**Pallet stacker and stack dispenser for a paper pallet line**

**Who and why**
- Factories making honeycomb paper pallets clear the line end by hand.
- They need a station that takes single pallets, builds a stack and dispenses it onto the next conveyor.

**Pallets**
- 1200 mm across the line, 1000 mm along it, 153 mm high, 5 kg.
- A 28 mm deck on nine blocks, each 200 x 150 mm, in three rows 425 mm apart; boards join the blocks below.
- Narrower pallets down to 900 mm, same length. Hand tools are allowed at a width change.

**Targets**
- Stacks of at least eight pallets.
- Payload 150 kg, for damp or heavier types.
- One pallet every 15 s while a stack builds.
- No stack may fall at an emergency stop or loss of power.

**Fits into**
- Conveyors at both ends, carrying height 660 mm, about 16 m/min.
- Floor space 4.5 m across the line and 4.3 m along it; height 2.5 m with a stack inside.
- At most 900 kg.
- The line's cabinet supplies control, 400 V three-phase, 230 V and 24 V DC; the hall gives air at 6 bar.

**Surroundings and safety**
- Indoor hall with paper dust, two shifts.
- The line's interlocked fence keeps people out. Places where moving parts draw in fingers are to be covered as well.

**Volume and cost**
- Ten a year, built to order.
- A middle-priced machine: cost matters, but stoppages cost the customer more.

**Maker**
- A general machine builder with cutting, forming, welding, machining and painting, and outside suppliers for castings, mouldings, extrusions, gears, heat treatment, plating, drives and pneumatics.

---

**What the pallet asks for**

One pallet weighs 5 kg, but the rated stack weighs 150 kg, or 1470 N. That load sizes everything under the stack. The pallet is paper, so I want to carry it from below, near its blocks.

**Adding pallets from below**

Stacking from above would lift the eighth pallet by 7 x 153 = 1071 mm, with a mast over the stack and a gripper on paper edges. Adding each pallet underneath needs a short stroke, though it lifts the whole stack every time. I choose the short stroke.

The stack waits on two blades whose tops are at 848 mm: 660 for the belt, 153 for the pallet, 30 clearance and 5 for the blade. The lift raises the new pallet to 1 mm under the blades, they withdraw, and the stack comes down on it. The lift goes to its top, the blades return underneath, and the lift sinks. A full stack is set down on the belts.

**Blades that slide out under load**

Fingers in the pallet's side openings would avoid sliding, but they would carry the stack by its 28 mm paper deck. Blades carry it from underneath, at the price of friction. With half the load on each and a friction coefficient of 0.4, a blade needs 0.4 x 736 = 294 N, or 589 N if it sags and drags on the pallet below as well. Its two 32 mm air cylinders pull 2 x 691 mm² x 0.6 MPa = 830 N.

The blades are 5 mm stainless plate. A 12 degree ramp runs down to a 1 mm edge, so the last drop is 2 mm. Each reaches 135 mm past its wall and 95 mm under the blocks of a centred 1200 pallet; 76 mm of that is level. They withdraw in opposite directions, so their drags oppose each other. A 40 mm square tube stiffens each blade between its end rails.

**A lift between the belts**

Two tables stand between the three belts on one welded yoke. Separate drives would have to stay level with each other; one yoke needs one drive. An air cylinder of 63 mm bore gives 1870 N at 6 bar, no real margin over the 1850 N of payload and yoke (about 39 kg), and it could not stop reliably 1 mm under the blades. I use an electric cylinder with a 5 mm lead: 2π x 2.39 N m x 1.5 x 0.85 / 0.005 m = 3.8 kN. A spring brake holds it. The tables need 193 mm to reach the blade tops; the 250 mm stroke leaves 57 mm for the blades to return.

A 1200 pallet reaches about 400 mm past the right table. A bolted outrigger therefore puts three prongs under its right blocks, and the right blade is slotted to pass them.

**One wall moves**

Moving both walls would keep every pallet centred, but needs a second travelling frame and drive. I fix the left wall and move the right one by 400 mm. The lane between the guides then runs from 845 to 1245 mm.

The cost is an off-centre load. A 900 pallet lies 247 mm from the lift's axis, so 1470 N gives 363 N m. Across guide blocks 130 mm apart, two at each level, that is 1.4 kN per block against a rating of 17.8 kN. The left table then takes 865 N; at 378 mm from the yoke's pad this bends the 80 x 80 x 3 yoke beam to about 15 MPa.

The right wall stands on a welded frame on two profile rails. A 20 x 4 screw drives it at 40 mm/s and 1.5 kN. The screw locks itself, so it needs no brake. The right infeed guide hangs on the same frame and follows the wall.

**Three belts on one drive**

Three 180 mm belts run on steel beds. Dragging 150 kg at an assumed friction of 0.3 takes 441 N, or 20 N m at the pulleys. A 0.25 kW motor with a 25:1 worm gearbox gives 1.74 x 25 x 0.7 = 30 N m and about 15.8 m/min.

The 25 mm drive shaft is in two halves, so that each pulley has a bearing on both sides without five bearings on one rigid shaft. A jaw coupling passes the torque. The belts are laced, so one can be changed with its pulleys in place. A gate behind the stack has a prong on each side of the middle belt, which squares the pallet.

The guards round the drive shaft slide in from behind, past its pulleys and bearings, so they cannot close the front of the trough. Alone they would leave it open from above for 96 mm. Four folded covers of 2 mm sheet therefore go in from above, between and beside the lanes. They are screwed to the last bearer and reach up and back to the guards. The exit sensor sits 4 mm under a notch in its cover and fills it; a second notch, 11 mm wide and 80 mm before the pulleys, passes its cable. At the rear, where the belts turn down, the guards' lips end 4 mm from them.

**Tube, plate and folded sheet**

Ten machines a year repay no casting patterns or press tools. The frames are sawn square and rectangular tube with laser-cut plates, welded in jigs. Most tube has 2 mm walls to save mass; the beams under the travelling frame have 3 mm. Screws into tube and sheet use blind rivet nuts, since the walls are too thin for threads. Welded tube is not flat enough for profile rails, so the rails of the blades and travelling frame lie on milled pads bedded in resin.

Rails, cylinders, motors, bearing units, belts and valves are bought. Bearings and guide blocks are sealed against paper dust.

**Lines to the moving side**

Two air tubes, an earth lead and a sensor cable cross to the travelling frame. They lie in separate lanes of an energy chain with a 55 mm bend radius, 7.9 times the 7 mm sensor cable, and are clamped at both ends.

At an emergency stop the motors lose torque, the lift brake closes and the air is vented. The blade valves have two coils and no return spring, and a closed blade holds its load without air. A soft start refills the system slowly, so a blade left in mid-stroke creeps to its end.

**Building and service**

Portal, conveyor frame, drive stand and duct are separate weldments bolted together. The lift goes in first, then gate, belt beds, drive shaft, belts, guards and covers, then the left blade and wall. The side frame is built up on the bench with its blade and wall, lowered onto its rails, and then given its guide. Lines follow last, and the feet are anchored on site.

For narrow pallets the outrigger comes off by four M8 screws, after the edge strip above it.

**Check against the brief**

- Pallet widths 900 to 1200 mm: partly met. The 845 to 1245 mm lane takes them all, but between about 995 and 1180 mm the right blocks hang past the right table and the outrigger cannot be used. These widths are to be tested under load, as is the time for a width change. Before release, the lift needs a further support under the right blocks; the right belt runs beneath these, so the support's place has to be worked out together with the belt's. The model does not have this support yet.
- Eight pallets: met; on the blades they reach 848 + 8 x 153 = 2072 mm, under the wall top at 2180 mm. The sensor on the wall top sees the ninth.
- Payload 150 kg: met by calculation for lift force, guides and blade pull; to be proved under load. The blades' bending and the strength of the pallet's blocks and bottom boards are still to be calculated.
- 15 s per pallet: to be tested. Feed 5.0 s, lift 2 x 2.0 s and blades 2 x 0.8 s make 10.6 s, leaving 4.4 s for the gate, ramps and valves.
- Conveyor height 660 mm and about 16 m/min: met, at 660 mm and 15.8 m/min.
- Floor space and height: met, at about 3.97 x 3.83 m of the 4.5 x 4.3 m allowed. The machine is 2.2 m high, and nine raised pallets reach 2.28 m, under the limit of 2.5 m.
- Mass: 680 kg estimated, to be weighed.
- Supplies: the voltages and air pressure are those listed. The inverter, two servo drives and safety relay must sit in the line's cabinet, though; the buyer has yet to be asked whether it has or can take them.
- No falling stack: provided for by the blades and lift brake; to be tested.
- Paper dust over two shifts: to be tested.
- Draw-in points: met by the drawn gaps. Guards and covers leave 4 mm at tail pulleys, return rollers and drive pulleys. Under the return strands the drive trough stays open for 34 mm at its front, where the belts run outward and draw nothing in.
- Ten a year: met by processes without dedicated forming tools. Cost: not costed; parts and shop hours must be priced before release.
- Stoppages: not shown; the lives of belts, lift screw and guides at two shifts have to be worked out.

Weak spots remain. The blades scrape the paper on every cycle; trials must settle whether they need a slide coating. A 1200 pallet pushed against one wall has only 60 mm over the opposite blade, 41 mm of it level. Its left blocks overlap the left table by 21 mm, so the bottom boards carry much of that side. If the sums fail for the blocks, the blades must reach further; if they fail for the boards, the left table must be widened, with the left belt moved outward. Loaded blades sag into the 1 mm gap, so the lift's stop must be set under load. Both blades must release together, which depends on throttle settings; the lag that a stack bears has to be found, and the controller must watch it by the blades' end switches.

design.py (build123d, millimetres) builds the pieces and their assembly, and ends with product, the parts list, where each made piece names the folder of its shop programs. Its other words: bodies: what moves as one, the first standing still; joins: how the copies of a body hold; joints: a tree, each at 0 in the pose drawn; couples: gears, screws, belts and cables; cables: drawn only; order: each copy with the way it comes from, and how far; show: about six seconds of the product at work; stands: false if it is held, hung or bolted down; mounted: what a wall, door or bench holds; slings: cloth or cord fast to two bodies; part_of: the larger machine; carries: the load of its use; yearly: how many are made in a year; spec: the ratings, loads, sizes and flows of such a product; drives: what moves each axis; tools: tool points with their payload; unit: two parts of one bought reducer or screw. Part 1 of 6:

FILE: design.py
"""Bottom-up stacker for honeycomb paper pallets.

Three belts bring a pallet in against a gate. A lift with two tables between the belts raises it under the stack,
which rests on two sliding blades between a fixed and a travelling wall. A full stack is set down on the belts,
which dispense it at the rear on to the line's next conveyor. Portal, conveyor, stand and duct are bolted together.
x is across, y is the direction of travel, and the origin lies on the floor under the walls' front plane.
"""
import math

from build123d import *


# ---------------------------------------------------------------- sizes

# Pallets
PALLET_W, PALLET_L, PALLET_H = 1200, 1000, 153
PALLET_DECK, PALLET_BOARD, PALLET_BLOCK, PALLET_CELL = 28, 18, (200, 150), 24
PALLET_RUNNER, PALLET_SEAM = 22, 1.5
PALLET_ROWS = [k * (PALLET_L - PALLET_BLOCK[1]) / 2 for k in (-1, 0, 1)]
STACK_Y, STACK_X = 750, (-12, -10, -22, 12, -10, -20)
INFEED_PALLET = (-5, -580)

# Stock tubes to EN 10219: width, height, wall
BASE_TUBE = (80, 80, 3)
LIGHT_TUBE = (80, 80, 2)
BEARER_TUBE = (40, 80, 3)
STRINGER_TUBE = (40, 80, 2)
FRAME_TUBE = (60, 60, 2)
ARM_TUBE = (60, 40, 3)
SMALL_TUBE = (40, 40, 3)
DUCT_TUBE = (50, 50, 2)
GUARD_TUBE = (50, 30, 3)
PRONG_TUBE = (40, 60, 2)
PLUG_PRESS = 0.08  # an end plug's ribs, drawn as a plain spigot
CLEAR = {4: 4.5, 5: 5.5, 6: 6.6, 8: 9, 10: 11, 12: 14, 14: 15.5}  # ISO 273 clearance holes
COARSE = {4: 0.7, 5: 0.8, 6: 1, 8: 1.25, 10: 1.5, 12: 1.75}
RIVET_NUT = {4: (6, 6.9, 10.5, 4.5, 4.7), 5: (7, 7.9, 12.5, 5.5, 5.6), 6: (9, 9.9, 14.5, 6.5, 7.2), 8: (11, 12, 17, 8, 9)}  # hole, head, length, thread, neck

# Base
DEPTH = 1400
POST = BASE_TUBE[0]
ENDS_Y = (POST / 2, DEPTH - POST / 2)
LEFT_LEG_X, POST_X, RIGHT_LEG_X = -1212, -945, 1570
INNER_LEG_X = 730
POST_TOP, CAP_H = 2145, 30
TIE_Z, RAIL_BEAM_Z, SIDE_BEAM_Z, LOW_Z = 772, 708, 600, 326  # centre lines
LOW_TOP = LOW_Z + POST / 2
FOOT_T, FOOT, FOOT_HOLES = 10, (215, 120), (-80, 80)
LONG_FOOT, LONG_FOOT_HOLE = (-270, 85), -140
SMALL_FOOT, SMALL_FOOT_HOLE = (-40, 90), 60
ANCHOR_H, LONG_ANCHOR_H = 30, 115
LEDGE, LEDGE_Z = (65, 160, 6), 760
DUCT_X, DUCT_Z, DUCT_PLATE = (1480, 2400), 790, (60, 8, 125, 86)  # the plate: stem, thickness, height, head
DUCT_PLATE_TOP, DUCT_BOLTS = DUCT_Z + 15, [(1500, 733), (1555, 722)]

# Walls
WALL_T, WALL_R, WALL_LIP = 2, 3, 50
WALL_Z, WALL_STEP_Z = (850, 2180), 1762
LEFT_WALL_X, RIGHT_WALL_X = -640, 665
LEFT_FLANGE, RIGHT_FLANGE = (305, 261), (245, 215)  # below and above the step
WALL_LUG, WALL_SCREW_Z = (5, 60, 40, 50), (960, 1340, 1720)  # inside the flanges
RIB, RIB_L, RIB_Z = (40, 3), 1340, (980, 1560)  # stiffening angles

# Profile rails, size 20
RAIL_W, RAIL_H, RAIL_WAIST, RAIL_PITCH = 20, 17.5, 14.6, 60
RAIL_HOLE, RAIL_HEAD, RAIL_SINK = 6, 9.5, 8.5
BLOCK_H, BLOCK_GAP, BLOCK_W, BLOCK_L, BLOCK_STEEL = 30, 4.6, 44, 77.5, 50.5
BLOCK_HOLES, BLOCK_DEEP = [(a, b) for a in (-18, 18) for b in (-16, 16)], 6
PAD, SHOULDER, PAD_SINK = (40, 10), 2, (11, 6.5)  # bright bar under each rail, the milled edge that the rail lies against, counterbore
PAD_SEATS = [(-PAD[0] / 2, RAIL_W / 2)]  # from the free edge to the shoulder

# Travelling side frame
WIDTH_TRAVEL = 400
WIDTH_RAIL_L, WIDTH_RAIL_X, WIDTH_BLOCK_X = 880, 1150, (1165, 1435)
WIDTH_RAIL_Z = RAIL_BEAM_Z + POST / 2 + PAD[1]
WIDTH_PAD_SCREWS = [s * x for s in (-1, 1) for x in (90, 270, 390)]  # under the rail
FRAME = FRAME_TUBE[0]
SOLE_X, SOLE_W, SOLE_T = (765, 1475), 70, 15
SOLE_Z = WIDTH_RAIL_Z + BLOCK_H
FRAME_FOOT = SOLE_Z + SOLE_T
INNER_POST_X, MID_POST_X, OUTER_POST_X = 848, 1087, 1357
TOP_RAIL_Z, FRAME_TIE_Z, LONG_MEMBER_Z = 2130, (905, 1460), 885
FRAME_IN_Y = ENDS_Y[0] + FRAME / 2
FRAME_SPAN = DEPTH - 2 * FRAME_IN_Y

# Width drive: a linear module with a folded-back servo motor
MODULE_X, MODULE_Y, MODULE_Z, MODULE = (690, 2436), 780, 730, 80
MODULE_FOOT, MODULE_FOOT_HOLES = (50, 140, 10), (-58, 58)
MODULE_END, MODULE_END_Z = (80, 90), (545, 795)
LEAD_SCREW_D, LEAD, SYNC_PULLEY_D = 20, 4, 48
SERVO_Z, SERVO, SERVO_L, SERVO_PLUGS = 590, 64, 300, (-270, -200)
SLIDER_X, SLIDER_L, SLIDER_TOP, SLIDER_HOLES = 1275, 140, 785, [(a, b) for a in (-12, 12) for b in (-22, 22)]
SADDLE_L, DRIVER_T, CHAIN_SHELF_T = 160, 6, 3
STAND_X = MODULE_X[1] + MODULE_END[0] / 2
STAND_CAP = (100, 150, 8)
CHAIN_Y, CHAIN_W, CHAIN_H, CHAIN_R, CHAIN_LINK = 707, 44, 22, 55, 30
CHAIN_ENDS_X, CHAIN_BEND_X, CHAIN_Z, CHAIN_TAB = (1760, 1440), 2133, 772, 15  # fixed end, moving end
CHAIN_SHELF_X, CHAIN_SHELF_SCREWS, CHAIN_GUARD_END = (1700, 2300), (1800, 2000, 2200), 2190
CHAIN_FLOOR = CHAIN_Z - CHAIN_R - CHAIN_H / 2
BASKET_X, BASKET_Y, BASKET_W, BASKET_H = (1320, 2620), 610, 100, 54

# Blades. u runs from a wall's face toward the stack.
BLADE_STROKE, BLADE_T, BLADE_TOP = 160, 5, 848
BLADE_TIP, BLADE_BACK, BLADE_TAIL = 135, -60, -165  # withdrawn, the tip lies 25 behind the face
BLADE_BEVEL, BLADE_LAND = 12, 1  # the stack slides down this ramp on to the new pallet
BLADE_NOTCH, BLADE_EAR, FINGER_W = 60, 55, 210
FINGER_SLOT = 72  # passes a prong of the lift
TINES = [sorted((y + s * FINGER_SLOT / 2, y + s * FINGER_W / 2)) for y in PALLET_ROWS for s in (-1, 1)]
BLADE_RAIL_L, BLADE_RAIL_U, BLADE_BLOCK_U, BLADE_PAD_SCREWS = 340, -180, (-55, -135), (-60, 60, 120)
ARMS_Y = [(y + ARM_TUBE[0] / 2, DEPTH - y - ARM_TUBE[0] / 2) for y in (POST, FRAME_IN_Y)]  # left and right; each carries a rail
BLADE_RAIL_Z = BLADE_TOP - BLADE_T - BLOCK_H
ARM_Z = BLADE_RAIL_Z - PAD[1] - ARM_TUBE[1] / 2
ARM_NOSE = 5
PUSH_Y, PUSH_Z, PUSH_U, PUSH_PLATE_T = (190, 860), 862, -351, 6  # the cylinders' axes and front faces
PUSH_BEAM_Z, PUSH_BEAM_U = 915, PUSH_U + PUSH_PLATE_T + ARM_TUBE[0] / 2
ACCESS_HOLE = 14
LUG_U, LUG = -159, (6, 50, 30)
BAR_U, BAR_Y = -30, (150, DEPTH - 150)

# Cylinders to ISO 15552: air for the blades, electric for the lift
CYL_32 = dict(bore=32, length=94 + BLADE_STROKE, side=47, cap=28, tg=32.5, screw=6, collar=30, l2=18, rod=12, wh=26, kk=10, pitch=1.25, am=22)
CYL_63 = dict(bore=52, length=420, side=75, cap=40, tg=56.5, screw=8, collar=45, l2=27, rod=35, wh=37, kk=16, pitch=1.5, am=32)
CYL_PORTS = (-CYL_32["cap"] / 2, CYL_32["cap"] / 2 - CYL_32["length"])  # rod side, piston side
# Stepped bushes on which the rods float in their plates: bore, flange, its height, spigot, its height, hole in the plate
LIFT_BUSH, BLADE_BUSH = (16.5, 40, 9, 22, 4.5, 25), (10.2, 22, 6, 13.5, 6.5, 16)
WASHERS = {10: (10.5, 20, 2), 16: (17, 30, 3)}  # ISO 7089
G18 = dict(thread=9.73, pitch=0.907, tube=6, body=12, hexagon=13, high=13.5, reach=20)  # push-in fittings, G1/8

# Conveyor
BELT_TOP, BELT_T, BELT_W = 660, 2, 180
LANES_X, STRIPS_X = (-538, -118, 390), (-328, 92)
PULLEY_D, PULLEY_L, PULLEY_BORE, CROWN = 90, 200, 80, (45, 0.5)
HUB_D, HUB_L, HUB_PRESS, BOSS_D, BOSS_L = 82, 20, 0.08, 45, 16
SHAFT_Z = BELT_TOP - BELT_T - PULLEY_D / 2
TAIL_Y = -1800
DRIVE_Y = 1560
STRINGERS_X, STRINGER_Y = (-600, 600), (-1470, 1440)
SHOE, SHOE_SCREWS = (104, 60, 6), (-38, 38)  # on which the conveyor is bolted to the portal
STRINGER_BOTTOM = LOW_TOP + SHOE[2]
STRINGER_Z, STRINGER_TOP = STRINGER_BOTTOM + STRINGER_TUBE[1] / 2, STRINGER_BOTTOM + STRINGER_TUBE[1]
BEARERS_Y = (-1450, -560, 160, 1420)
GUIDE_BEARER_X, BED_BEARER_X = (-830, 620), (-700, 620)
BEARER_TOP = STRINGER_TOP + BEARER_TUBE[1]
BEARER_Z = BEARER_TOP - BEARER_TUBE[1] / 2
BED_T, BED_R, BED_W, BED_SIDE, BED_FOOT = 3, 3, 206, 70, (30, 80)
BED_TOP = BELT_TOP - BELT_T
TAKE_UP = (-45, 15)  # the tail axle's travel: out to tension the belt, in to close its lace
BED_Y, BED_JOINT = (TAIL_Y + TAKE_UP[1] + 50, DRIVE_Y - 50), (-141, -139)
BED_SCREW = BED_W / 2 + 19
TAIL_PLATE_T, TAIL_PLATE_H, TAIL_PLATE_Y, TAIL_EAR = 5, 56, (-85, 460), 44
TAIL_SCREWS_Y = (-1540, -1470, -1370)
NIP_GAP = 4  # between a guard and what runs past it
TAIL_GUARD_Y, TAIL_GUARD_TOP, TAIL_GUARD_SCREWS = (-70, 105), -11, [(-45, -19), (45, -19)]
TENSION_X = BED_W / 2 + 29
AXLE_L, AXLE_D, AXLE_SEAT, AXLE_END, END_FLOAT = 288, 24, 19.99, 19.8, 0.3
CLIP_Z, SHOULDER_Z = PULLEY_L / 2 + END_FLOAT, PULLEY_L / 2 - END_FLOAT
BEARING, BEARING_SEAT = (20, 42, 12), 41.99  # 6004-2RS C3: bore, outside, width; its M7 seat, which closes a little as the hub is pressed into the shell
CLIP_GROOVE = (19, 1.3)  # DIN 471, 20 x 1.2
LANE_TIE_Y, LANE_TIE_D, LANE_TIE_TAP = -1680, 20, 20
LANE_TIE_L = [b - a - BED_W - 2 * TAIL_PLATE_T for a, b in zip(LANES_X, LANES_X[1:])]
IDLER_Y, IDLER_D = -200, 30
IDLER_Z = SHAFT_Z - PULLEY_D / 2 - BELT_T - IDLER_D / 2
NIP_BAR, NIP_BAR_TAP = (12, 20), 16  # fills the in-running side of each idler
NIP_BAR_AT = (IDLER_Y + (IDLER_D + NIP_BAR[0]) / 2 + NIP_GAP, IDLER_Z + (IDLER_D - NIP_BAR[1]) / 2 - NIP_GAP)
STRIP_W, STRIP_T, STRIP_SIDE, STRIP_TOP, STRIP_Y = 196, 2, 22, 655, (-1688, 250)
STRIP_NOSE, EDGE_NOSE = (27, 40), (80, 10)  # reach and slope
NOSE_RELIEF = 3 * STRIP_T
STOOL_W, STOOL_T, STOOL_SCREWS, STOOL_SCREW_Z = 120, 3, (-40, 40), 505
EDGE_W, EDGE_Y, EDGE_SCREWS_Y, EDGE_SCREW_Z = 55, (-1520, 1300), (-1250, -400, 450, 1270), 632
# Each half of the drive shaft has a bearing on both sides of every pulley, so that the coupling passes torque alone
SHAFT_D, SHAFT_FIT, SHAFT_LEAD_IN = 25, 0.02, 0.4
COUPLING_X, COUPLING_D, COUPLING_L, COUPLING_GAP, COUPLING_KEY = 125, 65, 90, 20, 29  # jaw coupling, size 28
DRIVE_SHAFTS_X = [(-695, COUPLING_X - COUPLING_GAP / 2), (COUPLING_X + COUPLING_GAP / 2, 745)]
MIDDLE_CHEEKS_X, LANE_CHEEK_X = (50, 190), -320  # beside the coupling, and between the left half's pulleys
KEY, KEY_SEAT, KEYWAY_TO = (8, 7, 32), 4, 15.8  # DIN 6885 for a shaft of 25
CHEEK_T = 10
UNIT_BOLTS, UNIT_FLANGE, UNIT_GRUB_Z = 99, 14, 31  # UCFL205
GEARBOX_X, GEARBOX_W, WORM_OFFSET, GEARBOX_PCD, MOTOR_FACE = 700, 84, 50, 85, 80  # size 050 worm gearbox
MOTOR_D, MOTOR_L, MOTOR_ENTRY = 138, 213, (88, -53, -95)  # IEC 71
TORQUE_ARM_L, TORQUE_ARM_T = 100, 5
SLEEVE_D, SLEEVE_L = 20, GEARBOX_X - GEARBOX_W / 2 - TORQUE_ARM_T - BED_BEARER_X[1] - CHEEK_T
DRIVE_KEYS_X = sorted([x + PULLEY_L / 2 + (BOSS_L - HUB_L) / 2 for x in LANES_X] + [COUPLING_X + s * COUPLING_KEY for s in (-1, 1)] + [GEARBOX_X])
GUARD_T, GUARD_Y, GUARD_Z, GUARD_LIP, GUARD_SCREW_Z = 1.5, (1536, 1640), 525, 49, 505  # round the drive shaft; the lip ends 4 from the belts
GUARDS_X = [(a + 4, b - 4) for a, b in zip((BED_BEARER_X[0], *[x + CHEEK_T for x in MIDDLE_CHEEKS_X]), (*MIDDLE_CHEEKS_X, BED_BEARER_X[1]))]
GUARD_SCREWS_X = [x for a, b in GUARDS_X for x in (a + 30, b - 30)]
GUARD_NOTCH = (CHEEK_T + 8, 45)  # passes the cheek between the lanes
COVER_T, COVER_Y = 2, (BEARERS_Y[3] + 10, GUARD_Y[0] - 1)  # from the bearer to the guards
COVERS_X = [(a + NIP_GAP, b - NIP_GAP) for a, b in zip((BED_BEARER_X[0], *[x + BELT_W / 2 for x in LANES_X]), (*[x - BELT_W / 2 for x in LANES_X], BED_BEARER_X[1]))]
COVER_SCREWS_X = [-685, -380, -276, 40, 232, 545, 596]

# Flared guides and the infeed side rail. The left guide stands on the conveyor; the right one hangs on a beam that travels with the side frame.
GUIDE_T, GUIDE_L, GUIDE_Z, GUIDE_FLARE, GUIDE_LEAD = 3, 1100, (672, 798, 925), 30, (25, 115)
LEFT_GUIDE, RIGHT_GUIDE = (-610, -1390), (635, -1570)  # inner face, front end
BRACKET_W, BRACKET_REACH, BRACKET_OVER_BED = 172, 140, 62
BRACKET_T, BRACKET_TOP, BRACKET_SCREWS = 5, 788, (100, 148)
BRACKET_SCREWS_X = [LEFT_GUIDE[0] - GUIDE_T - x for x in BRACKET_SCREWS]
GUIDE_BEAM_X, GUIDE_BEAM_Y, GUIDE_BEAM_Z = 659, (-1510, DEPTH - FRAME_IN_Y), 745
GUIDE_BEAM_BACK = GUIDE_BEAM_X + STRINGER_TUBE[0] / 2
GUIDE_END = (100, 123)  # the plate before the beam's end
HANGER_T, HANGER_SCREWS_Z = 6, (720, 748)
HOOK_W, HOOKS_Y, HOOK_SCREWS = 80, (-1430, -560), (-25, 25)
SIDE_BAR_X, SIDE_BAR_Z, SIDE_RAIL_X, SIDE_RAIL_Y, SIDE_RAIL = -780, 694, -688, (-2150, -1415), (60, 90)
RISER_Y, RISER_Z = BEARERS_Y[0] - (BEARER_TUBE[0] + SMALL_TUBE[0]) / 2, BEARER_TOP - 70
HOLDERS_Y, HOLDER_L, HOLDER_T, HOLDER_SCREWS, HOLDER_BOLT_X = (-2060, -1665), 180, 6, (-65, 65), -773
SIDE_RAIL_Z = SIDE_BAR_Z + SMALL_TUBE[1] / 2 + HOLDER_T
INFEED_SENSOR_Y = SIDE_RAIL_Y[1] - 30
INFEED_SENSOR_DIP = 20  # its head looks down at the edge of the deck

LIFT_X, LIFT_STROKE = STRIPS_X[1], 250
TABLE_TOP, TABLE_T, TABLE_L, TABLE_NOTCH = STRIP_TOP, 3, 980, 65
SPINE = (60, 40, 4)
SPINE_Z = TABLE_TOP - TABLE_T - SPINE[1]
LIFT_PAD, LIFT_PAD_SCREWS = (84, 140, 12), [(x, z) for x in (-31, 31) for z in (-55, 55)]
LIFT_PLATE, CARRIAGE_PLATE = (490, 160, 15), (190, 180, 12)  # height, width, thickness
PLATE_R, CARRIAGE_SHOULDER = 4, 1
LIFT_RAIL_L, LIFT_RAIL_X, LIFT_RAIL_Z, CARRIAGE_Z, LIFT_BLOCK_PITCH = 480, 65, 350, 225, 130
LIFT_SEATS = [(s * LIFT_PLATE[1] / 2, s * (LIFT_RAIL_X - RAIL_W / 2)) for s in (-1, 1)]
CARRIAGE_SEATS = [(s * CARRIAGE_PLATE[1] / 2, s * (LIFT_RAIL_X - BLOCK_W / 2 - play)) for s, play in ((-1, 0), (1, 0.5))]  # one shoulder is the datum
LIFT_BEAM_Y, LIFT_BEAM_END = STACK_Y - 70, LIFT_X + 50
LIFT_PLATE_Y = LIFT_BEAM_Y - BEARER_TUBE[0] / 2 - LIFT_PAD[2]  # its back
LIFT_RAIL_Y = LIFT_PLATE_Y - LIFT_PLATE[2] + SHOULDER
YOKE_PAD_Y = LIFT_RAIL_Y - BLOCK_H + CARRIAGE_SHOULDER - CARRIAGE_PLATE[2] - LIFT_PAD[2]  # its front
YOKE_BEAM_X, YOKE_BEAM_Y, YOKE_BEAM_Z = (STRIPS_X[0] - BEARER_TUBE[0] / 2, 575), YOKE_PAD_Y - POST / 2, 245
YOKE_TOP = YOKE_BEAM_Z + POST / 2
# The outrigger's prongs stand under a 1200 pallet's right blocks. It is unbolted for narrower pallets, which the tables carry alone.
OUTRIGGER_X, OUTRIGGER_FOOT, OUTRIGGER_SCREWS = 523, (84, 80, 8), [(x, y) for x in (-30, 30) for y in (-24, 24)]
OUTRIGGER_L, PRONG_Z, PRONG_CAP = PALLET_ROWS[2] - PALLET_ROWS[0] + PRONG_TUBE[1], YOKE_TOP + OUTRIGGER_FOOT[2] + PRONG_TUBE[1], 5
SHELF_Z, SHELF_T, SHELF_HALF, SHELF_GUSSET, BUFFER_Y, BUFFER = 566, 15, 50, (130, 80, 8), 62, (30, 30)
BALL_SCREW_D, BALL_SCREW_LEAD, BALL_NUT_L, LIFT_PULLEYS = 20, 5, 60, (57, 38)  # 36 and 24 teeth
LIFT_CASE, LIFT_MOTOR, LIFT_MOTOR_Y = (84, 64), (80, 180), 100  # width and height of the belt case and of the motor behind the cylinder
LIFT_BELT_Z = -CYL_63["length"] - LIFT_CASE[1] / 2
LIFT_PLUGS = [(x, LIFT_MOTOR_Y + LIFT_MOTOR[0] / 2, -266) for x in (-18, 18)]
LIFT_SWITCH_Z = (221, 221 + LIFT_STROKE)  # end limits

# Gate: a prong on each side of the middle belt, so that the belts square the pallet against both
GATE_X, GATE_Y, GATE_TOP, GATE_T, GATE_W, GATE_STROKE = LANES_X[1], STACK_Y + PALLET_L / 2, 645, 6, 520, 80
GATE_PRONG, GATE_BAR = 110, 55
GATE_BODY, GATE_BODY_TOP, YOKE_T, GATE_RODS, GATE_PAD_T = (110, 48, 128), 400, 14, 39, 8
GATE_AXIS_Y = DEPTH - POST - GATE_PAD_T - GATE_BODY[1] / 2
GATE_SCREWS, YOKE_SCREWS = [(x, z) for x in (-23.5, 23.5) for z in (-42, -84)], (-22, 22)
GATE_PORTS, GATE_SWITCH_Z = ((-8, -18), (8, -110)), (-22, -102)

# Controls, behind the left wall
PANEL_T, PANEL_Y, PANEL_Z, PANEL_RAIL_Z = 3, (895, 1300), (897, 1478), 1460
PANEL_X = POST_X - POST / 2 - PANEL_T
PANEL_SCREWS_Y = (915, 1280)
BOX, BOX_AT, BOX_SCREWS = (120, 180, 280), (990, 1230), [(y, z) for y in (-81, 81) for z in (-152, 152)]
LID_SCREWS = [(y, z) for y in (-82, 82) for z in (-132, 132)]
GLAND_PITCH, GLAND_ROWS, TERMINAL_H = 32, (-42, -88), 60
GLANDS = [(0, -2, 3), (0, -1, 3), (0, 0, 7), (0, 1, 7), (0, 2, 7), (1, -2, 12), (1, -1, 15), (1, 0, 7), (1, 2, 12)]  # row, place, cable diameter
TOP_GLANDS = [(0, -1, 4), (0, 0, 7), (0, 1, 9), (0, -2, 3.6), (1, 2, 5)]
SERVO_CABLES = (11, 9)  # motor, encoder
SOCKET_PLATE, SOCKET_PLATE_AT, SOCKETS_X = (184, 64, 3), (-798, DEPTH - 10, LOW_TOP + 32), [44 * k - 66 for k in range(4)]
BOND_X, BOND_Z = 920, 900  # the ends of the side frame's earth lead, on the front beam and on the outer post
EARTH_Y, EARTH_WASHER, EARTH_RING_T = 860, (6.4, 11, 0.7), 0.8
ISLAND, ISLAND_AT, ISLAND_SCREWS = (60, 120, 110), (1185, 1050), [(y, z) for y in (-50, 50) for z in (-66, 66)]
VALVES_Y, VALVE_PORTS_X = (-20, 0, 20), (-17, -42)
AIR_UNIT_AT, AIR_UNIT_SCREWS, DUMP_PLUG = (1205, 1330), [(-30, 45), (30, 45)], (-82, 26, 36)
STOP_Z, STOP_SCREWS = 1400, [(-20, -27), (20, 27)]
FRONT_STOP, STOP_PLATE = (SIDE_BAR_X + SMALL_TUBE[0] / 2, -1750, 595), (84, 3)
EYE, EYE_SCREWS = (15, 44, 32), (-14, 14)
BED_EYES_Y, BED_EYE_Z, STACK_EYE, OUTRIGGER_EYE_Y = (1228, 1480), 632, (-30, STACK_Y), STACK_Y + PALLET_ROWS[2]  # the stack eye faces the middle blocks
HUB_BOX, HUB_SCREWS, HUB_PORTS = (30, 150, 24), (-68, 68), [14 * k - 49 for k in range(8)]  # sensor distributors
LIFT_HUB_Y, FRAME_HUB_Y = 1150, 520
TRAY_X, TRAY_Y, TRAY_Z, TRAY_LIP, TRAY_TABS = (-980, 685), (1070, DEPTH - POST), 230, 30, (-800, -330, 400)
TRAY_T, HOSE_SHELF_T = 1.5, 2
SHELF_X, SHELF_W, HOSE_SHELF_Z, SHELF_TABS, SHELF_SCREW_Z = (830, 1525), 60, 714, (860, 1060, 1380), 734

# Lines to the side frame. The right blade's two tubes and the earth lead lie side by side in clips, and join the sensor cable in the energy chain.
LINE_PITCH, LINE_H = 9, 4  # from line to line, and from the face that they are clipped to
LINE_ROW = [k * LINE_PITCH for k in (-1, 0, 1)]
CHAIN_LINES = (G18["tube"], G18["tube"], 3.6, GLANDS[3][2])  # from the front: rod side tube, piston side tube, earth lead, sensor cable
CHAIN_LANES = [(k - 1.5) * LINE_PITCH for k in range(len(CHAIN_LINES))]
CHAIN_SEPARATOR, CHAIN_CLAMP_L = 1.5, 20
LINE_CLIP, LINE_CLIP_SCREW = (12, (-21, 14), 10), 16  # length, sides, height; from the middle line to the screw
SHELF_CLIPS_X, SHELF_LINES_Y, LINES_RISE_X = (1030, 1340), -20, (1400, 1455)
DUCT_CLIP_X, DUCT_LINES_Y, BEAM_CLIPS_Y = 1510, -26, (320, 520)  # the last on the right side beam and under the long member
HOSE_SHELF_TOP, DUCT_TOP = HOSE_SHELF_Z + HOSE_SHELF_T, DUCT_Z + DUCT_TUBE[1] / 2
SIDE_BEAM_TOP, LONG_MEMBER_BOTTOM = SIDE_BEAM_Z + POST / 2, LONG_MEMBER_Z - FRAME / 2

UP, DOWN, LEFT, RIGHT, FRONT, REAR = (0, 0, 1), (0, 0, -1), (-1, 0, 0), (1, 0, 0), (0, -1, 0), (0, 1, 0)
ON = (Align.CENTER, Align.CENTER, Align.MIN)
UNDER = (Align.CENTER, Align.CENTER, Align.MAX)
CUT = Mode.SUBTRACT


# ---------------------------------------------------------------- features

def facing(at, way, x_way=None):
    """A place whose z axis looks along way."""
    return Location(Plane(origin=at, x_dir=x_way, z_dir=way))


def block(xs, ys, zs, mode=Mode.ADD):
    """A box between two values on each axis."""
    with Locations((sum(xs) / 2, sum(ys) / 2, sum(zs) / 2)):
        Box(*(abs(b - a) for a, b in (xs, ys, zs)), mode=mode)


def about(middle, size):
    return (middle - size / 2, middle + size / 2)


def holes(points, face, d, depth):
    """Holes sunk from points on a face that looks along face."""
    with Locations(*[facing(p, face) for p in points]):
        Cylinder(d / 2, depth, align=UNDER, mode=CUT)


def nut_seats(points, face, d, wall):
    """Holes for blind rivet nuts of thread d, countersunk so that their heads lie flush."""
    hole, head = RIVET_NUT[d][:2]
    holes(points, face, hole, wall)
    with Locations(*[facing(p, face) for p in points]):
        Cone(hole / 2, head / 2, (head - hole) / 2, align=UNDER, mode=CUT)


def bosses(points, face, d, height):
    """Round bosses that stand on points and rise along face."""
    with Locations(*[facing(p, face) for p in points]):
        Cylinder(d / 2, height, align=ON)


def outline(plane, points, radius=0):
    with BuildSketch(plane) as sketch:
        Polygon(*points, align=None)
        if radius:
            fillet(sketch.vertices(), radius)
    return sketch.sketch


def corners(us, vs):
    return [(us[0], vs[0]), (us[1], vs[0]), (us[1], vs[1]), (us[0], vs[1])]


def plate(plane, points, thickness, radius=0):
    """A flat plate that stands on plane."""
    extrude(outline(plane, points, radius), thickness, dir=plane.z_dir)


def turned(profile):
    """A body of revolution about z from (radius, z) points."""
    revolve(outline(Plane.XZ, profile), Axis.Z)


def hexagon(flats, z, height, mode=Mode.ADD):
    with BuildSketch(Plane.XY.offset(z)) as sketch:
        RegularPolygon(flats / 2, 6, major_radius=False)
    extrude(sketch.sketch, height, mode=mode)


def tube(section, way, length):
    """A hollow section from the origin along way; lying, its width is level, and standing, along x."""
    w, h, wall = section
    with BuildSketch({RIGHT: Plane.YZ, REAR: Plane.XZ, UP: Plane.XY}[way]) as sketch:
        RectangleRounded(w, h, 2 * wall)
        RectangleRounded(w - 2 * wall, h - 2 * wall, wall, mode=CUT)
    extrude(sketch.sketch, length, dir=way)


def mitre(at, scrap_way):
    split(bisect_by=Plane(origin=at, z_dir=scrap_way), keep=Keep.BOTTOM)


def folded(plane, points, t, r):
    """The section of a sheet t thick that lies left of the line through points, with inside radius r."""
    line = [Vector(p) for p in points]
    ways = [(b - a).normalized() for a, b in zip(line, line[1:])]
    lefts = [Vector(-w.Y, w.X) for w in ways]
    back = [p + (a + b) * (t / (1 + a.dot(b))) for p, a, b in zip(line, lefts[:1] + lefts, lefts + lefts[-1:])]
    with BuildSketch(plane) as sketch:
        Polygon(*line, *back[::-1], align=None)
        for k in range(1, len(line) - 1):
            outer, inner = (line[k], back[k]) if ways[k - 1].cross(ways[k]).Z > 0 else (back[k], line[k])
            fillet(sketch.vertices().sort_by_distance(inner)[0], r)
            fillet(sketch.vertices().sort_by_distance(outer)[0], r + t)
    return sketch.sketch


def slots(plane, centres, length, width, depth, angle=0):
    """Round-ended slots, cut depth to both sides of plane."""
    with BuildSketch(plane) as sketch:
        with Locations(*centres):
            SlotOverall(length, width, rotation=angle)
    extrude(sketch.sketch, depth, both=True, mode=CUT)


def gaps(ends, kept):
    """What is left of the span ends between the spans kept."""
    marks = [ends[0], *[v for span in sorted(kept) for v in span], ends[1]]
    return list(zip(marks[::2], marks[1::2]))


def rail_holes(length):
    count = int((length - 14) // RAIL_PITCH) + 1
    return [(k - (count - 1) / 2) * RAIL_PITCH for k in range(count)]


def square(pitch):
    return [(a * pitch / 2, b * pitch / 2) for a in (-1, 1) for b in (-1, 1)]


# ---------------------------------------------------------------- portal and conveyor frame

def foot(xs, hole_xs):
    with BuildPart() as part:
        plate(Plane.XY, corners(xs, about(0, FOOT[1])), FOOT_T, 6)
        holes([(x, 0, FOOT_T) for x in hole_xs], UP, CLEAR[12], FOOT_T)
    return part.part


def make_foot():
    return foot(about(0, FOOT[0]), FOOT_HOLES)


def make_long_foot():
    return foot(LONG_FOOT, [LONG_FOOT_HOLE])


def make_small_foot():
    return foot(SMALL_FOOT, [SMALL_FOOT_HOLE])


def make_post():
    """Drilled alike for the front and the rear."""
    with BuildPart() as part:
        tube(LIGHT_TUBE, UP, POST_TOP - FOOT_T)
        nut_seats([(POST / 2, 0, z - FOOT_T) for z in WALL_SCREW_Z], RIGHT, 6, LIGHT_TUBE[2])
        nut_seats([(-POST / 2, y, STOP_Z + z - FOOT_T) for y, z in STOP_SCREWS], LEFT, 4, LIGHT_TUBE[2])
    return part.part


def make_left_leg():
    with BuildPart() as part:
        tube(LIGHT_TUBE, UP, TIE_Z - FOOT_T + POST)
        mitre((0, 0, TIE_Z - FOOT_T), (1, 0, 1))
    return part.part


def make_left_tie():
    """Runs from the post to its mitre on the leg."""
    with BuildPart() as part:
        tube(LIGHT_TUBE, RIGHT, POST_X - LEFT_LEG_X + POST)
        mitre((POST_X - POST / 2 - LEFT_LEG_X, 0, 0), (1, 0, -1))
    return part.part


def make_right_leg():
    with BuildPart() as part:
        tube(BASE_TUBE, UP, RAIL_BEAM_Z - FOOT_T + POST)
        mitre((0, 0, RAIL_BEAM_Z - FOOT_T), (-1, 0, 1))
    return part.part


def make_rail_beam():
    """Drilled alike for the front and the rear."""
    start, wall = INNER_LEG_X - POST / 2, BASE_TUBE[2]
    with BuildPart() as part:
        tube(BASE_TUBE, RIGHT, RIGHT_LEG_X - start + POST)
        mitre((RIGHT_LEG_X - start, 0, 0), (1, 0, -1))
        nut_seats([(x - start, -POST / 2, SHELF_SCREW_Z - RAIL_BEAM_Z) for x in (*SHELF_TABS, BOND_X)], FRONT, 6, wall)
        nut_seats([(x - start, -POST / 2, z - RAIL_BEAM_Z) for x, z in DUCT_BOLTS], FRONT, 8, wall)
        nut_seats([(WIDTH_RAIL_X + x - start, 0, POST / 2) for x in WIDTH_PAD_SCREWS], UP, 6, wall)
    return part.part


def plain_tube(section, way, length):
    with BuildPart() as part:
        tube(section, way, length)
    return part.part


def make_inner_leg():
    return plain_tube(LIGHT_TUBE, UP, RAIL_BEAM_Z - POST / 2 - FOOT_T)


def make_cross_member():
    start = POST_X + POST / 2
    with BuildPart() as part:
        tube(LIGHT_TUBE, RIGHT, INNER_LEG_X - POST / 2 - start)
        nut_seats([(x - start, -POST / 2, 0) for x in TRAY_TABS], FRONT, 6, LIGHT_TUBE[2])
        nut_seats([(x + dx - start, 0, POST / 2) for x in STRINGERS_X for dx in SHOE_SCREWS], UP, 8, LIGHT_TUBE[2])
    return part.part


def make_side_beam():
    """Drilled alike; the one beside the conveyor carries the outrigger's eye, at a height that the outrigger never leaves, and the right one two line clips."""
    with BuildPart() as part:
        tube(LIGHT_TUBE, REAR, DEPTH - 2 * POST)
        nut_seats([(0, OUTRIGGER_EYE_Y + y - POST, -POST / 2) for y in EYE_SCREWS], DOWN, 4, LIGHT_TUBE[2])
        nut_seats([(LINE_CLIP_SCREW, y - POST, POST / 2) for y in BEAM_CLIPS_Y], UP, 4, LIGHT_TUBE[2])
    return part.part


def make_stretcher():
    with BuildPart() as part:
        tube(LIGHT_TUBE, REAR, DEPTH - 2 * POST)
        nut_seats([(0, BASKET_Y - POST, POST / 2)], UP, 6, LIGHT_TUBE[2])
    return part.part


def make_ledge():
    with BuildPart() as part:
        plate(Plane.XY, corners((-LEDGE[0], 0), (0, LEDGE[1])), LEDGE[2], 3)
    return part.part


def arm(start, end, wall_x, inward):
    with BuildPart() as part:
        tube(ARM_TUBE, RIGHT, end - start)
        nut_seats([(wall_x + inward * (BLADE_RAIL_U + u) - start, 0, ARM_TUBE[1] / 2) for u in BLADE_PAD_SCREWS], UP, 6, ARM_TUBE[2])
    return part.part


def make_left_arm():
    return arm(LEFT_LEG_X + POST / 2, LEFT_WALL_X - ARM_NOSE, LEFT_WALL_X, 1)


def push_beam(length, inward):
    """A beam over a blade's rails, with holes through which a driver reaches their last screws."""
    w, h, _ = ARM_TUBE
    tube(ARM_TUBE, REAR, length)
    holes([(inward * (BLADE_RAIL_U + rail_holes(BLADE_RAIL_L)[0] - PUSH_BEAM_U), y, h / 2) for y in (w / 2, length - w / 2)], UP, ACCESS_HOLE, h)


def make_panel_rail():
    """Carries the control panel; the upper of the two also takes the earth screw, the lower the left blade's cylinders."""
    with BuildPart() as part:
        push_beam(DEPTH - 2 * POST, 1)
        nut_seats([(-ARM_TUBE[0] / 2, y - POST, 0) for y in (EARTH_Y, *PANEL_SCREWS_Y)], LEFT, 6, ARM_TUBE[2])
    return part.part


def make_cylinder_plate():
    """ISO 15552 front flange pattern, bore 32; the rod drops out through the keyhole."""
    with BuildPart() as part:
        plate(Plane.YZ, corners(about(0, 60), (-28, PUSH_BEAM_Z + 10 - PUSH_Z)), PUSH_PLATE_T, 4)
        holes([(0, 0, 0)], LEFT, CYL_32["collar"] + 0.5, PUSH_PLATE_T)
        holes([(0, y, z) for y, z in square(CYL_32["tg"])], LEFT, CLEAR[6], PUSH_PLATE_T)
        block((0, PUSH_PLATE_T), about(0, CYL_32["rod"] + 1.5), (-30, 0), CUT)
    return part.part


def seat_blank(size, shoulder, radius=PLATE_R):
    length, width, t = size
    with BuildPart() as part:
        plate(Plane.XY.offset(shoulder - t), corners(about(0, length), about(0, width)), t, radius)
    return part.part


def seated_plate(size, shoulder, seats, radius=PLATE_R):
    """A plate with seats milled along x down to z = 0."""
    add(seat_blank(size, shoulder, radius))
    for ys in seats:
        block(about(0, size[0]), ys, (0, shoulder), CUT)


def rail_pad(length, screws):
    """Carries a size 20 rail, which covers the pad's own screws."""
    with BuildPart() as part:
        seated_plate((length, PAD[0], PAD[1] + SHOULDER), SHOULDER, PAD_SEATS, radius=0)
        holes([(x, 0, 0) for x in rail_holes(length)], UP, 5, PAD[1])
        with Locations(*[(x, 0, 0) for x in screws]):
            CounterBoreHole(CLEAR[6] / 2, PAD_SINK[0] / 2, PAD_SINK[1])
    return part.part


def make_blade_pad():
    return rail_pad(BLADE_RAIL_L, BLADE_PAD_SCREWS)


def make_width_pad():
    return rail_pad(WIDTH_RAIL_L, WIDTH_PAD_SCREWS)


def make_saddle():
    with BuildPart() as part:
        tube(ARM_TUBE, REAR, SADDLE_L)
        nut_seats([(0, SADDLE_L / 2 + y, ARM_TUBE[1] / 2) for y in MODULE_FOOT_HOLES], UP, 6, ARM_TUBE[2])
    return part.part


def make_duct_plate():
    stem, t, height, head = DUCT_PLATE
    start = DUCT_X[0] - RIGHT_LEG_X
    with BuildPart() as part:
        plate(Plane.XZ, [(start, 0), (start, -head), (-stem / 2, -head), (-stem / 2, -height), (stem / 2, -height), (stem / 2, 0)], t, 4)
        holes([(x - RIGHT_LEG_X, 0, z - DUCT_PLATE_TOP) for x, z in DUCT_BOLTS], REAR, CLEAR[8], t)
    return part.part


def make_duct():
    w, h, wall = DUCT_TUBE
    with BuildPart() as part:
        tube(DUCT_TUBE, RIGHT, DUCT_X[1] - DUCT_X[0])
        nut_seats([(DUCT_CLIP_X - DUCT_X[0], DUCT_LINES_Y - LINE_CLIP_SCREW + DUCT_PLATE[1] + w / 2, h / 2)], UP, 4, wall)
    return part.part


def make_stringer():
    """Drilled alike; the left one carries the sensor hub."""
    screws = [LIFT_HUB_Y + y for y in HUB_SCREWS]
    with BuildPart() as part:
        tube(STRINGER_TUBE, REAR, STRINGER_Y[1] - STRINGER_Y[0])
        nut_seats([(0, y - STRINGER_Y[0], STRINGER_TUBE[1] / 2) for y in screws], UP, 4, STRINGER_TUBE[2])
    return part.part


def bolted_plate(size, screws, d):
    with BuildPart() as part:
        plate(Plane.XY, corners(about(0, size[0]), about(0, size[1])), size[2], 4)
        holes([(x, y, 0) for x, y in screws], DOWN, d, size[2])
    return part.part


def make_stringer_shoe():
    return bolted_plate(SHOE, [(x, 0) for x in SHOE_SCREWS], CLEAR[8])


def make_infeed_leg():
    return plain_tube(BEARER_TUBE, UP, STRINGER_BOTTOM - FOOT_T)


def bearer(xs, more, stools):
    w, h, wall = BEARER_TUBE
    with BuildPart() as part:
        tube(BEARER_TUBE, RIGHT, xs[1] - xs[0])
        nut_seats([(x - xs[0], 0, h / 2) for x in [lane + s * BED_SCREW for lane in LANES_X for s in (-1, 1)] + more], UP, 6, wall)
        if stools:
            nut_seats([(x + dx - xs[0], -w / 2, STOOL_SCREW_Z - BEARER_Z) for x in STRIPS_X for dx in STOOL_SCREWS], FRONT, 6, wall)
        else:
            nut_seats([(x - xs[0], w / 2, GUARD_SCREW_Z - BEARER_Z) for x in GUARD_SCREWS_X], REAR, 6, wall)
    return part.part


def make_guide_bearer():
    return bearer(GUIDE_BEARER_X, BRACKET_SCREWS_X, stools=True)


def make_bed_bearer():
    return bearer(BED_BEARER_X, [], stools=True)


def make_drive_bearer():
    return bearer(BED_BEARER_X, COVER_SCREWS_X, stools=False)


def cheek(root, torque_arm):
    """Carries a UCFL205 unit; the drive shaft drops into the open slot. root is measured from the bearer's axis."""
    with BuildPart() as part:
        plate(Plane.YZ, [(-60, -45), (75, -45), (75, 36), (-125, 36), *[(BEARERS_Y[3] + y - DRIVE_Y, BEARER_Z + z - SHAFT_Z) for y, z in root]], CHEEK_T, 8)
        slots(Plane.YZ, [(0, 30)], 100, 40, CHEEK_T, 90)
        holes([(0, v, 0) for v in about(0, UNIT_BOLTS)], LEFT, CLEAR[14], CHEEK_T)
        if torque_arm:
            holes([(0, -TORQUE_ARM_L, 0)], LEFT, 10, CHEEK_T)
    return part.part


def make_drive_cheek():
    """Closes the end of the drive bearer."""
    return cheek([(-30, 50), (-30, -50), (30, -50)], torque_arm=True)


def make_middle_cheek():
    return cheek([(BEARER_TUBE[0] / 2, 50), (BEARER_TUBE[0] / 2, -45)], torque_arm=False)


def make_gate_pad():
    with BuildPart() as part:
        plate(Plane.XZ, corners(about(0, GATE_BODY[0]), (-GATE_BODY[2], -20)), GATE_PAD_T, 4)
        holes([(x, 0, z) for x, z in GATE_SCREWS], REAR, 6, GATE_PAD_T)
    return part.part


def make_riser():
    return plain_tube(SMALL_TUBE, UP, SIDE_BAR_Z - SMALL_TUBE[1] / 2 - RISER_Z)


def make_side_bar():
    with BuildPart() as part:
        tube(SMALL_TUBE, REAR, RISER_Y + SMALL_TUBE[0] / 2 - SIDE_RAIL_Y[0])
        nut_seats([(HOLDER_BOLT_X - SIDE_BAR_X, y + dy - SIDE_RAIL_Y[0], SMALL_TUBE[1] / 2) for y in HOLDERS_Y for dy in HOLDER_SCREWS], UP, 6, SMALL_TUBE[2])
    return part.part


def make_rail_holder():
    bolt = HOLDER_BOLT_X - SIDE_RAIL_X
    with BuildPart() as part:
        plate(Plane.XY, corners((bolt - 10, 25), about(0, HOLDER_L)), HOLDER_T, 4)
        holes([(x, y, 0) for x in (bolt, 0) for y in HOLDER_SCREWS], DOWN, CLEAR[6], HOLDER_T)
    return part.part


def make_stop_plate():
    """Hangs the front stop station under the side bar, its gland to the rear."""
    w, t = STOP_PLATE
    with BuildPart() as part:
        plate(Plane.YZ, corners(about(0, w), (-w / 2, SIDE_BAR_Z + 10 - FRONT_STOP[2])), t, 4)
        nut_seats([(0, z, -y) for y, z in STOP_SCREWS], LEFT, 4, t)
    return part.part


def make_socket_plate():
    """Takes four M23 sockets with M25 x 1.5 panel threads."""
    return bolted_plate(SOCKET_PLATE, [(x, 0) for x in SOCKETS_X], 25.4)


# ---------------------------------------------------------------- lift

def make_lift_beam():
    return plain_tube(BEARER_TUBE, RIGHT, LIFT_BEAM_END - STRINGERS_X[0] - STRINGER_TUBE[0] / 2)


def make_lift_pad():
    return bolted_plate(LIFT_PAD, LIFT_PAD_SCREWS, 10)


def make_yoke_pad():
    return bolted_plate(LIFT_PAD, LIFT_PAD_SCREWS, CLEAR[10])


def make_lift_plate():
    """Carries two size 20 rails; x is upward."""
    with BuildPart() as part:
        seated_plate(LIFT_PLATE, SHOULDER, LIFT_SEATS)
        holes([(x, y, 0) for x in rail_holes(LIFT_RAIL_L) for y in (-LIFT_RAIL_X, LIFT_RAIL_X)], UP, 5, LIFT_PLATE[2])
        holes([(STRINGER_Z + z - LIFT_RAIL_Z, y, SHOULDER) for y, z in LIFT_PAD_SCREWS], UP, CLEAR[10], LIFT_PLATE[2])
    return part.part


def make_carriage_plate():
    """Holds the four blocks in one plane, whatever the yoke's welds have pulled; x is upward."""
    with BuildPart() as part:
        seated_plate(CARRIAGE_PLATE, CARRIAGE_SHOULDER, CARRIAGE_SEATS)
        holes([(x + a, y + b, 0) for x in about(0, LIFT_BLOCK_PITCH) for y in (-LIFT_RAIL_X, LIFT_RAIL_X) for a, b in BLOCK_HOLES], UP, CLEAR[5], CARRIAGE_PLATE[2])
        holes([(YOKE_BEAM_Z + z - CARRIAGE_Z, y, CARRIAGE_SHOULDER) for y, z in LIFT_PAD_SCREWS], UP, 10, CARRIAGE_PLATE[2])
    return part.part


def make_cylinder_shelf():
    """ISO 15552 front flange pattern, size 63."""
    with BuildPart() as part:
        plate(Plane.XY, corners((-SHELF_HALF, SHELF_HALF), (LIFT_PLATE_Y - STACK_Y, BUFFER_Y + 20)), SHELF_T, 3)
        holes([(0, 0, 0)], DOWN, CYL_63["collar"] + 0.6, SHELF_T)
        holes([(x, y, 0) for x, y in square(CYL_63["tg"])], DOWN, CLEAR[8], SHELF_T)
        holes([(0, y, 0) for y in (-BUFFER_Y, BUFFER_Y)], DOWN, 8, SHELF_T)
    return part.part


def make_shelf_gusset():
    reach, drop, t = SHELF_GUSSET
    with BuildPart() as part:
        plate(Plane.YZ.offset(-t / 2), [(0, 0), (0, -drop), (12, -drop), (reach, -12), (reach, 0)], t, 2)
    return part.part


def make_yoke_beam():
    with BuildPart() as part:
        tube(BASE_TUBE, RIGHT, YOKE_BEAM_X[1] - YOKE_BEAM_X[0])
        nut_seats([(OUTRIGGER_X + x - YOKE_BEAM_X[0], y, POST / 2) for x, y in OUTRIGGER_SCREWS], UP, 8, BASE_TUBE[2])
    return part.part


def make_lift_leg():
    return plain_tube(BEARER_TUBE, UP, SPINE_Z - YOKE_TOP)


def make_lift_table():
    """The notches pass the right blade's tines at the narrowest setting, and the pallet eye's beam; the hole takes the rod nut's socket."""
    with BuildPart() as part:
        plate(Plane.XY, corners(about(0, STRIP_W), about(0, TABLE_L)), TABLE_T)
        for front, rear in TINES:
            block((STRIP_W / 2 - TABLE_NOTCH, STRIP_W), (front - 5, rear + 5), (0, TABLE_T), CUT)
        fillet(part.edges().filter_by(Axis.Z), 6)
        holes([(0, 0, 0)], DOWN, 44, TABLE_T)
    return part.part


def make_table_spine():
    w, h, wall = SPINE
    with BuildPart() as part:
        block(about(0, TABLE_L - 20), about(0, w), (0, h))
        block(about(0, TABLE_L), about(0, w - 2 * wall), (wall, h), CUT)
        holes([(0, 0, 0)], DOWN, LIFT_BUSH[5], wall)
    return part.part

def rod_bush(bore, flange, flange_h, spigot, spigot_h):
    """Clamped on the rod's shoulder; its spigot is longer than the plate is thick."""
    with BuildPart() as part:
        Cylinder(flange / 2, flange_h, align=ON)
        bosses([(0, 0, flange_h)], UP, spigot, spigot_h)
        chamfer(part.edges().group_by(Axis.Z)[-1], 0.3)
        Hole(bore / 2)
    return part.part


def make_lift_rod_bush():
    return rod_bush(*LIFT_BUSH[:5])


def make_blade_rod_bush():
    return rod_bush(*BLADE_BUSH[:5])


def make_outrigger_foot():
    return bolted_plate(OUTRIGGER_FOOT, OUTRIGGER_SCREWS, CLEAR[8])


def make_outrigger():
    return plain_tube(PRONG_TUBE, REAR, OUTRIGGER_L)


def make_prong():
    return plain_tube(PRONG_TUBE, UP, TABLE_TOP - PRONG_CAP - PRONG_Z)


# ---------------------------------------------------------------- conveyor with its gate

def keyed_bore(outside, length, *screws_z):
    """A 25 H7 bore with lead-ins, a DIN 6885 keyway and M6 set screws opposite."""
    r = SHAFT_D / 2
    revolve(outline(Plane.XZ, [(0, 0), (r + 0.5, 0), (r, 0.5), (r, length - 0.5), (r + 0.5, length), (0, length)]), Axis.Z, mode=CUT)
    block((0, KEYWAY_TO), about(0, KEY[0]), (0, length), CUT)
    holes([(-outside / 2, 0, z) for z in screws_z], LEFT, 6, outside / 2)


def make_gate():
    reach, rise = GATE_Y - GATE_AXIS_Y, GATE_TOP - GATE_BODY_TOP - YOKE_T
    with BuildPart() as part:
        extrude(folded(Plane.YZ, [(reach, rise), (reach, 0), (22, 0)], GATE_T, 8), GATE_W / 2, both=True)
        extrude(outline(Plane.XZ, corners(about(0, GATE_W - 2 * GATE_PRONG), (GATE_BAR, 2 * rise)), 20), -reach, mode=CUT)
        holes([(x, 0, 0) for x in YOKE_SCREWS], DOWN, CLEAR[8], GATE_T)
    return part.part


def bed(front, rear, ears_y=()):
    """A hat section whose sides are cut back between its feet and ears. Its top, where the belt slides, stays unpainted."""
    half, toe, feet = BED_W / 2, BED_W / 2 + BED_FOOT[0], [y for y in BEARERS_Y if front < y < rear]
    hat = [(toe, BEARER_TOP + BED_T), (half, BEARER_TOP + BED_T), (half, BED_TOP), (-half, BED_TOP), (-half, BEARER_TOP + BED_T), (-toe, BEARER_TOP + BED_T)]
    extrude(folded(Plane.XZ.offset(-front), hat, BED_T, BED_R), rear - front, dir=REAR)
    for ys in gaps((front, rear), [about(y, BED_FOOT[1]) for y in (*feet, *ears_y)]):
        block((-toe, toe), ys, (BEARER_TOP, BED_TOP - BED_SIDE), CUT)
    for y in ears_y:
        block((-toe, toe), about(y, BED_FOOT[1]), (BEARER_TOP, BEARER_TOP + BED_R + BED_T + 2), CUT)
    holes([(s * BED_SCREW, y, BEARER_TOP) for s in (-1, 1) for y in feet], DOWN, CLEAR[6], BED_T)
    nut_seats([(half, y, EDGE_SCREW_Z) for y in EDGE_SCREWS_Y if front < y < rear], RIGHT, 6, BED_T)


def make_infeed_bed():
    with BuildPart() as part:
        bed(BED_Y[0], BED_JOINT[0], [IDLER_Y])
        for face in (LEFT, RIGHT):
            nut_seats([(face[0] * BED_W / 2, y, SHAFT_Z) for y in TAIL_SCREWS_Y], face, 6, BED_T)
        holes([(BED_W / 2, LANE_TIE_Y, SHAFT_Z)], RIGHT, CLEAR[8] + 0.5, BED_W)
        holes([(BED_W / 2, IDLER_Y, IDLER_Z), (BED_W / 2, *NIP_BAR_AT)], RIGHT, CLEAR[6], BED_W)
    return part.part


def make_stack_bed():
    with BuildPart() as part:
        bed(BED_JOINT[1], BED_Y[1])
        nut_seats([(-BED_W / 2, y + dy, BED_EYE_Z) for y in BED_EYES_Y for dy in EYE_SCREWS], LEFT, 4, BED_T)
    return part.part


def make_tail_plate():
    """The axle slides in the slot; the tension screw pulls it toward the ear."""
    front, rear = TAIL_PLATE_Y
    with BuildPart() as part:
        extrude(folded(Plane.XY, [(0, rear), (0, front), (TAIL_EAR, front)], TAIL_PLATE_T, TAIL_PLATE_T), TAIL_PLATE_H / 2, both=True)
        slots(Plane.YZ, [(sum(TAKE_UP) / 2, 0)], TAKE_UP[1] - TAKE_UP[0] + 20.2, 20.2, TAIL_PLATE_T)
        holes([(0, y, s * z) for y, z in TAIL_GUARD_SCREWS for s in (-1, 1)], LEFT, 6, TAIL_PLATE_T)
        holes([(0, y - TAIL_Y, 0) for y in TAIL_SCREWS_Y], LEFT, CLEAR[6], TAIL_PLATE_T)
        holes([(0, LANE_TIE_Y - TAIL_Y, 0)], LEFT, CLEAR[8], TAIL_PLATE_T)
        holes([(TENSION_X - BED_W / 2, front, 0)], FRONT, CLEAR[8], TAIL_PLATE_T)
    return part.part


def make_tail_guard():
    """Shuts the nip where the return strand runs on to the tail pulley, from below and from both sides."""
    half, floor = BED_W / 2 + TAIL_PLATE_T, -PULLEY_D / 2 - BELT_T - NIP_GAP
    with BuildPart() as part:
        section = [(half, TAIL_GUARD_TOP), (half, floor), (-half, floor), (-half, TAIL_GUARD_TOP)]
        extrude(folded(Plane.XZ.offset(-TAIL_GUARD_Y[0]), section, GUARD_T, 2), TAIL_GUARD_Y[1] - TAIL_GUARD_Y[0], dir=REAR)
        holes([(half + GUARD_T, y, z) for y, z in TAIL_GUARD_SCREWS], RIGHT, CLEAR[6], 2 * (half + GUARD_T))
    return part.part


def make_nip_bar():
    half = BED_W / 2 - BED_T
    with BuildPart() as part:
        Box(2 * half, *NIP_BAR)
        for face in (LEFT, RIGHT):
            holes([(face[0] * half, 0, 0)], face, 6, NIP_BAR_TAP)
    return part.part


def both_ends(half):
    """A turned profile that is alike on both sides of z = 0."""
    return half + [(r, -z) for r, z in half[::-1]]


def make_pulley_shell():
    """Crowned outside, with a seat for a hub in each end."""
    r, end = PULLEY_D / 2, PULLEY_L / 2
    with BuildPart() as part:
        turned(both_ends([(r, end - CROWN[0]), (r - CROWN[1], end), (HUB_D / 2 + 0.5, end), (HUB_D / 2, end - 0.5), (HUB_D / 2, end - HUB_L), (PULLEY_BORE / 2, end - HUB_L)]))
    return part.part


HUB_RIM = [((HUB_D + HUB_PRESS) / 2 - 0.5, 0), ((HUB_D + HUB_PRESS) / 2, 1.5), ((HUB_D + HUB_PRESS) / 2, HUB_L)]  # with its lead-in


def make_drive_hub():
    top = HUB_L + BOSS_L
    with BuildPart() as part:
        turned([(0, 0), *HUB_RIM, (BOSS_D / 2, HUB_L), (BOSS_D / 2, top - 1), (BOSS_D / 2 - 1, top), (0, top)])
        keyed_bore(BOSS_D, top, HUB_L + BOSS_L / 2)
    return part.part


TAIL_HUB_BORE = [(BEARING_SEAT / 2 + 0.5, HUB_L), (BEARING_SEAT / 2, HUB_L - 0.5), (BEARING_SEAT / 2, HUB_L - BEARING[2]), (18.5, HUB_L - BEARING[2]), (18.5, 0)]  # seat for a 6004
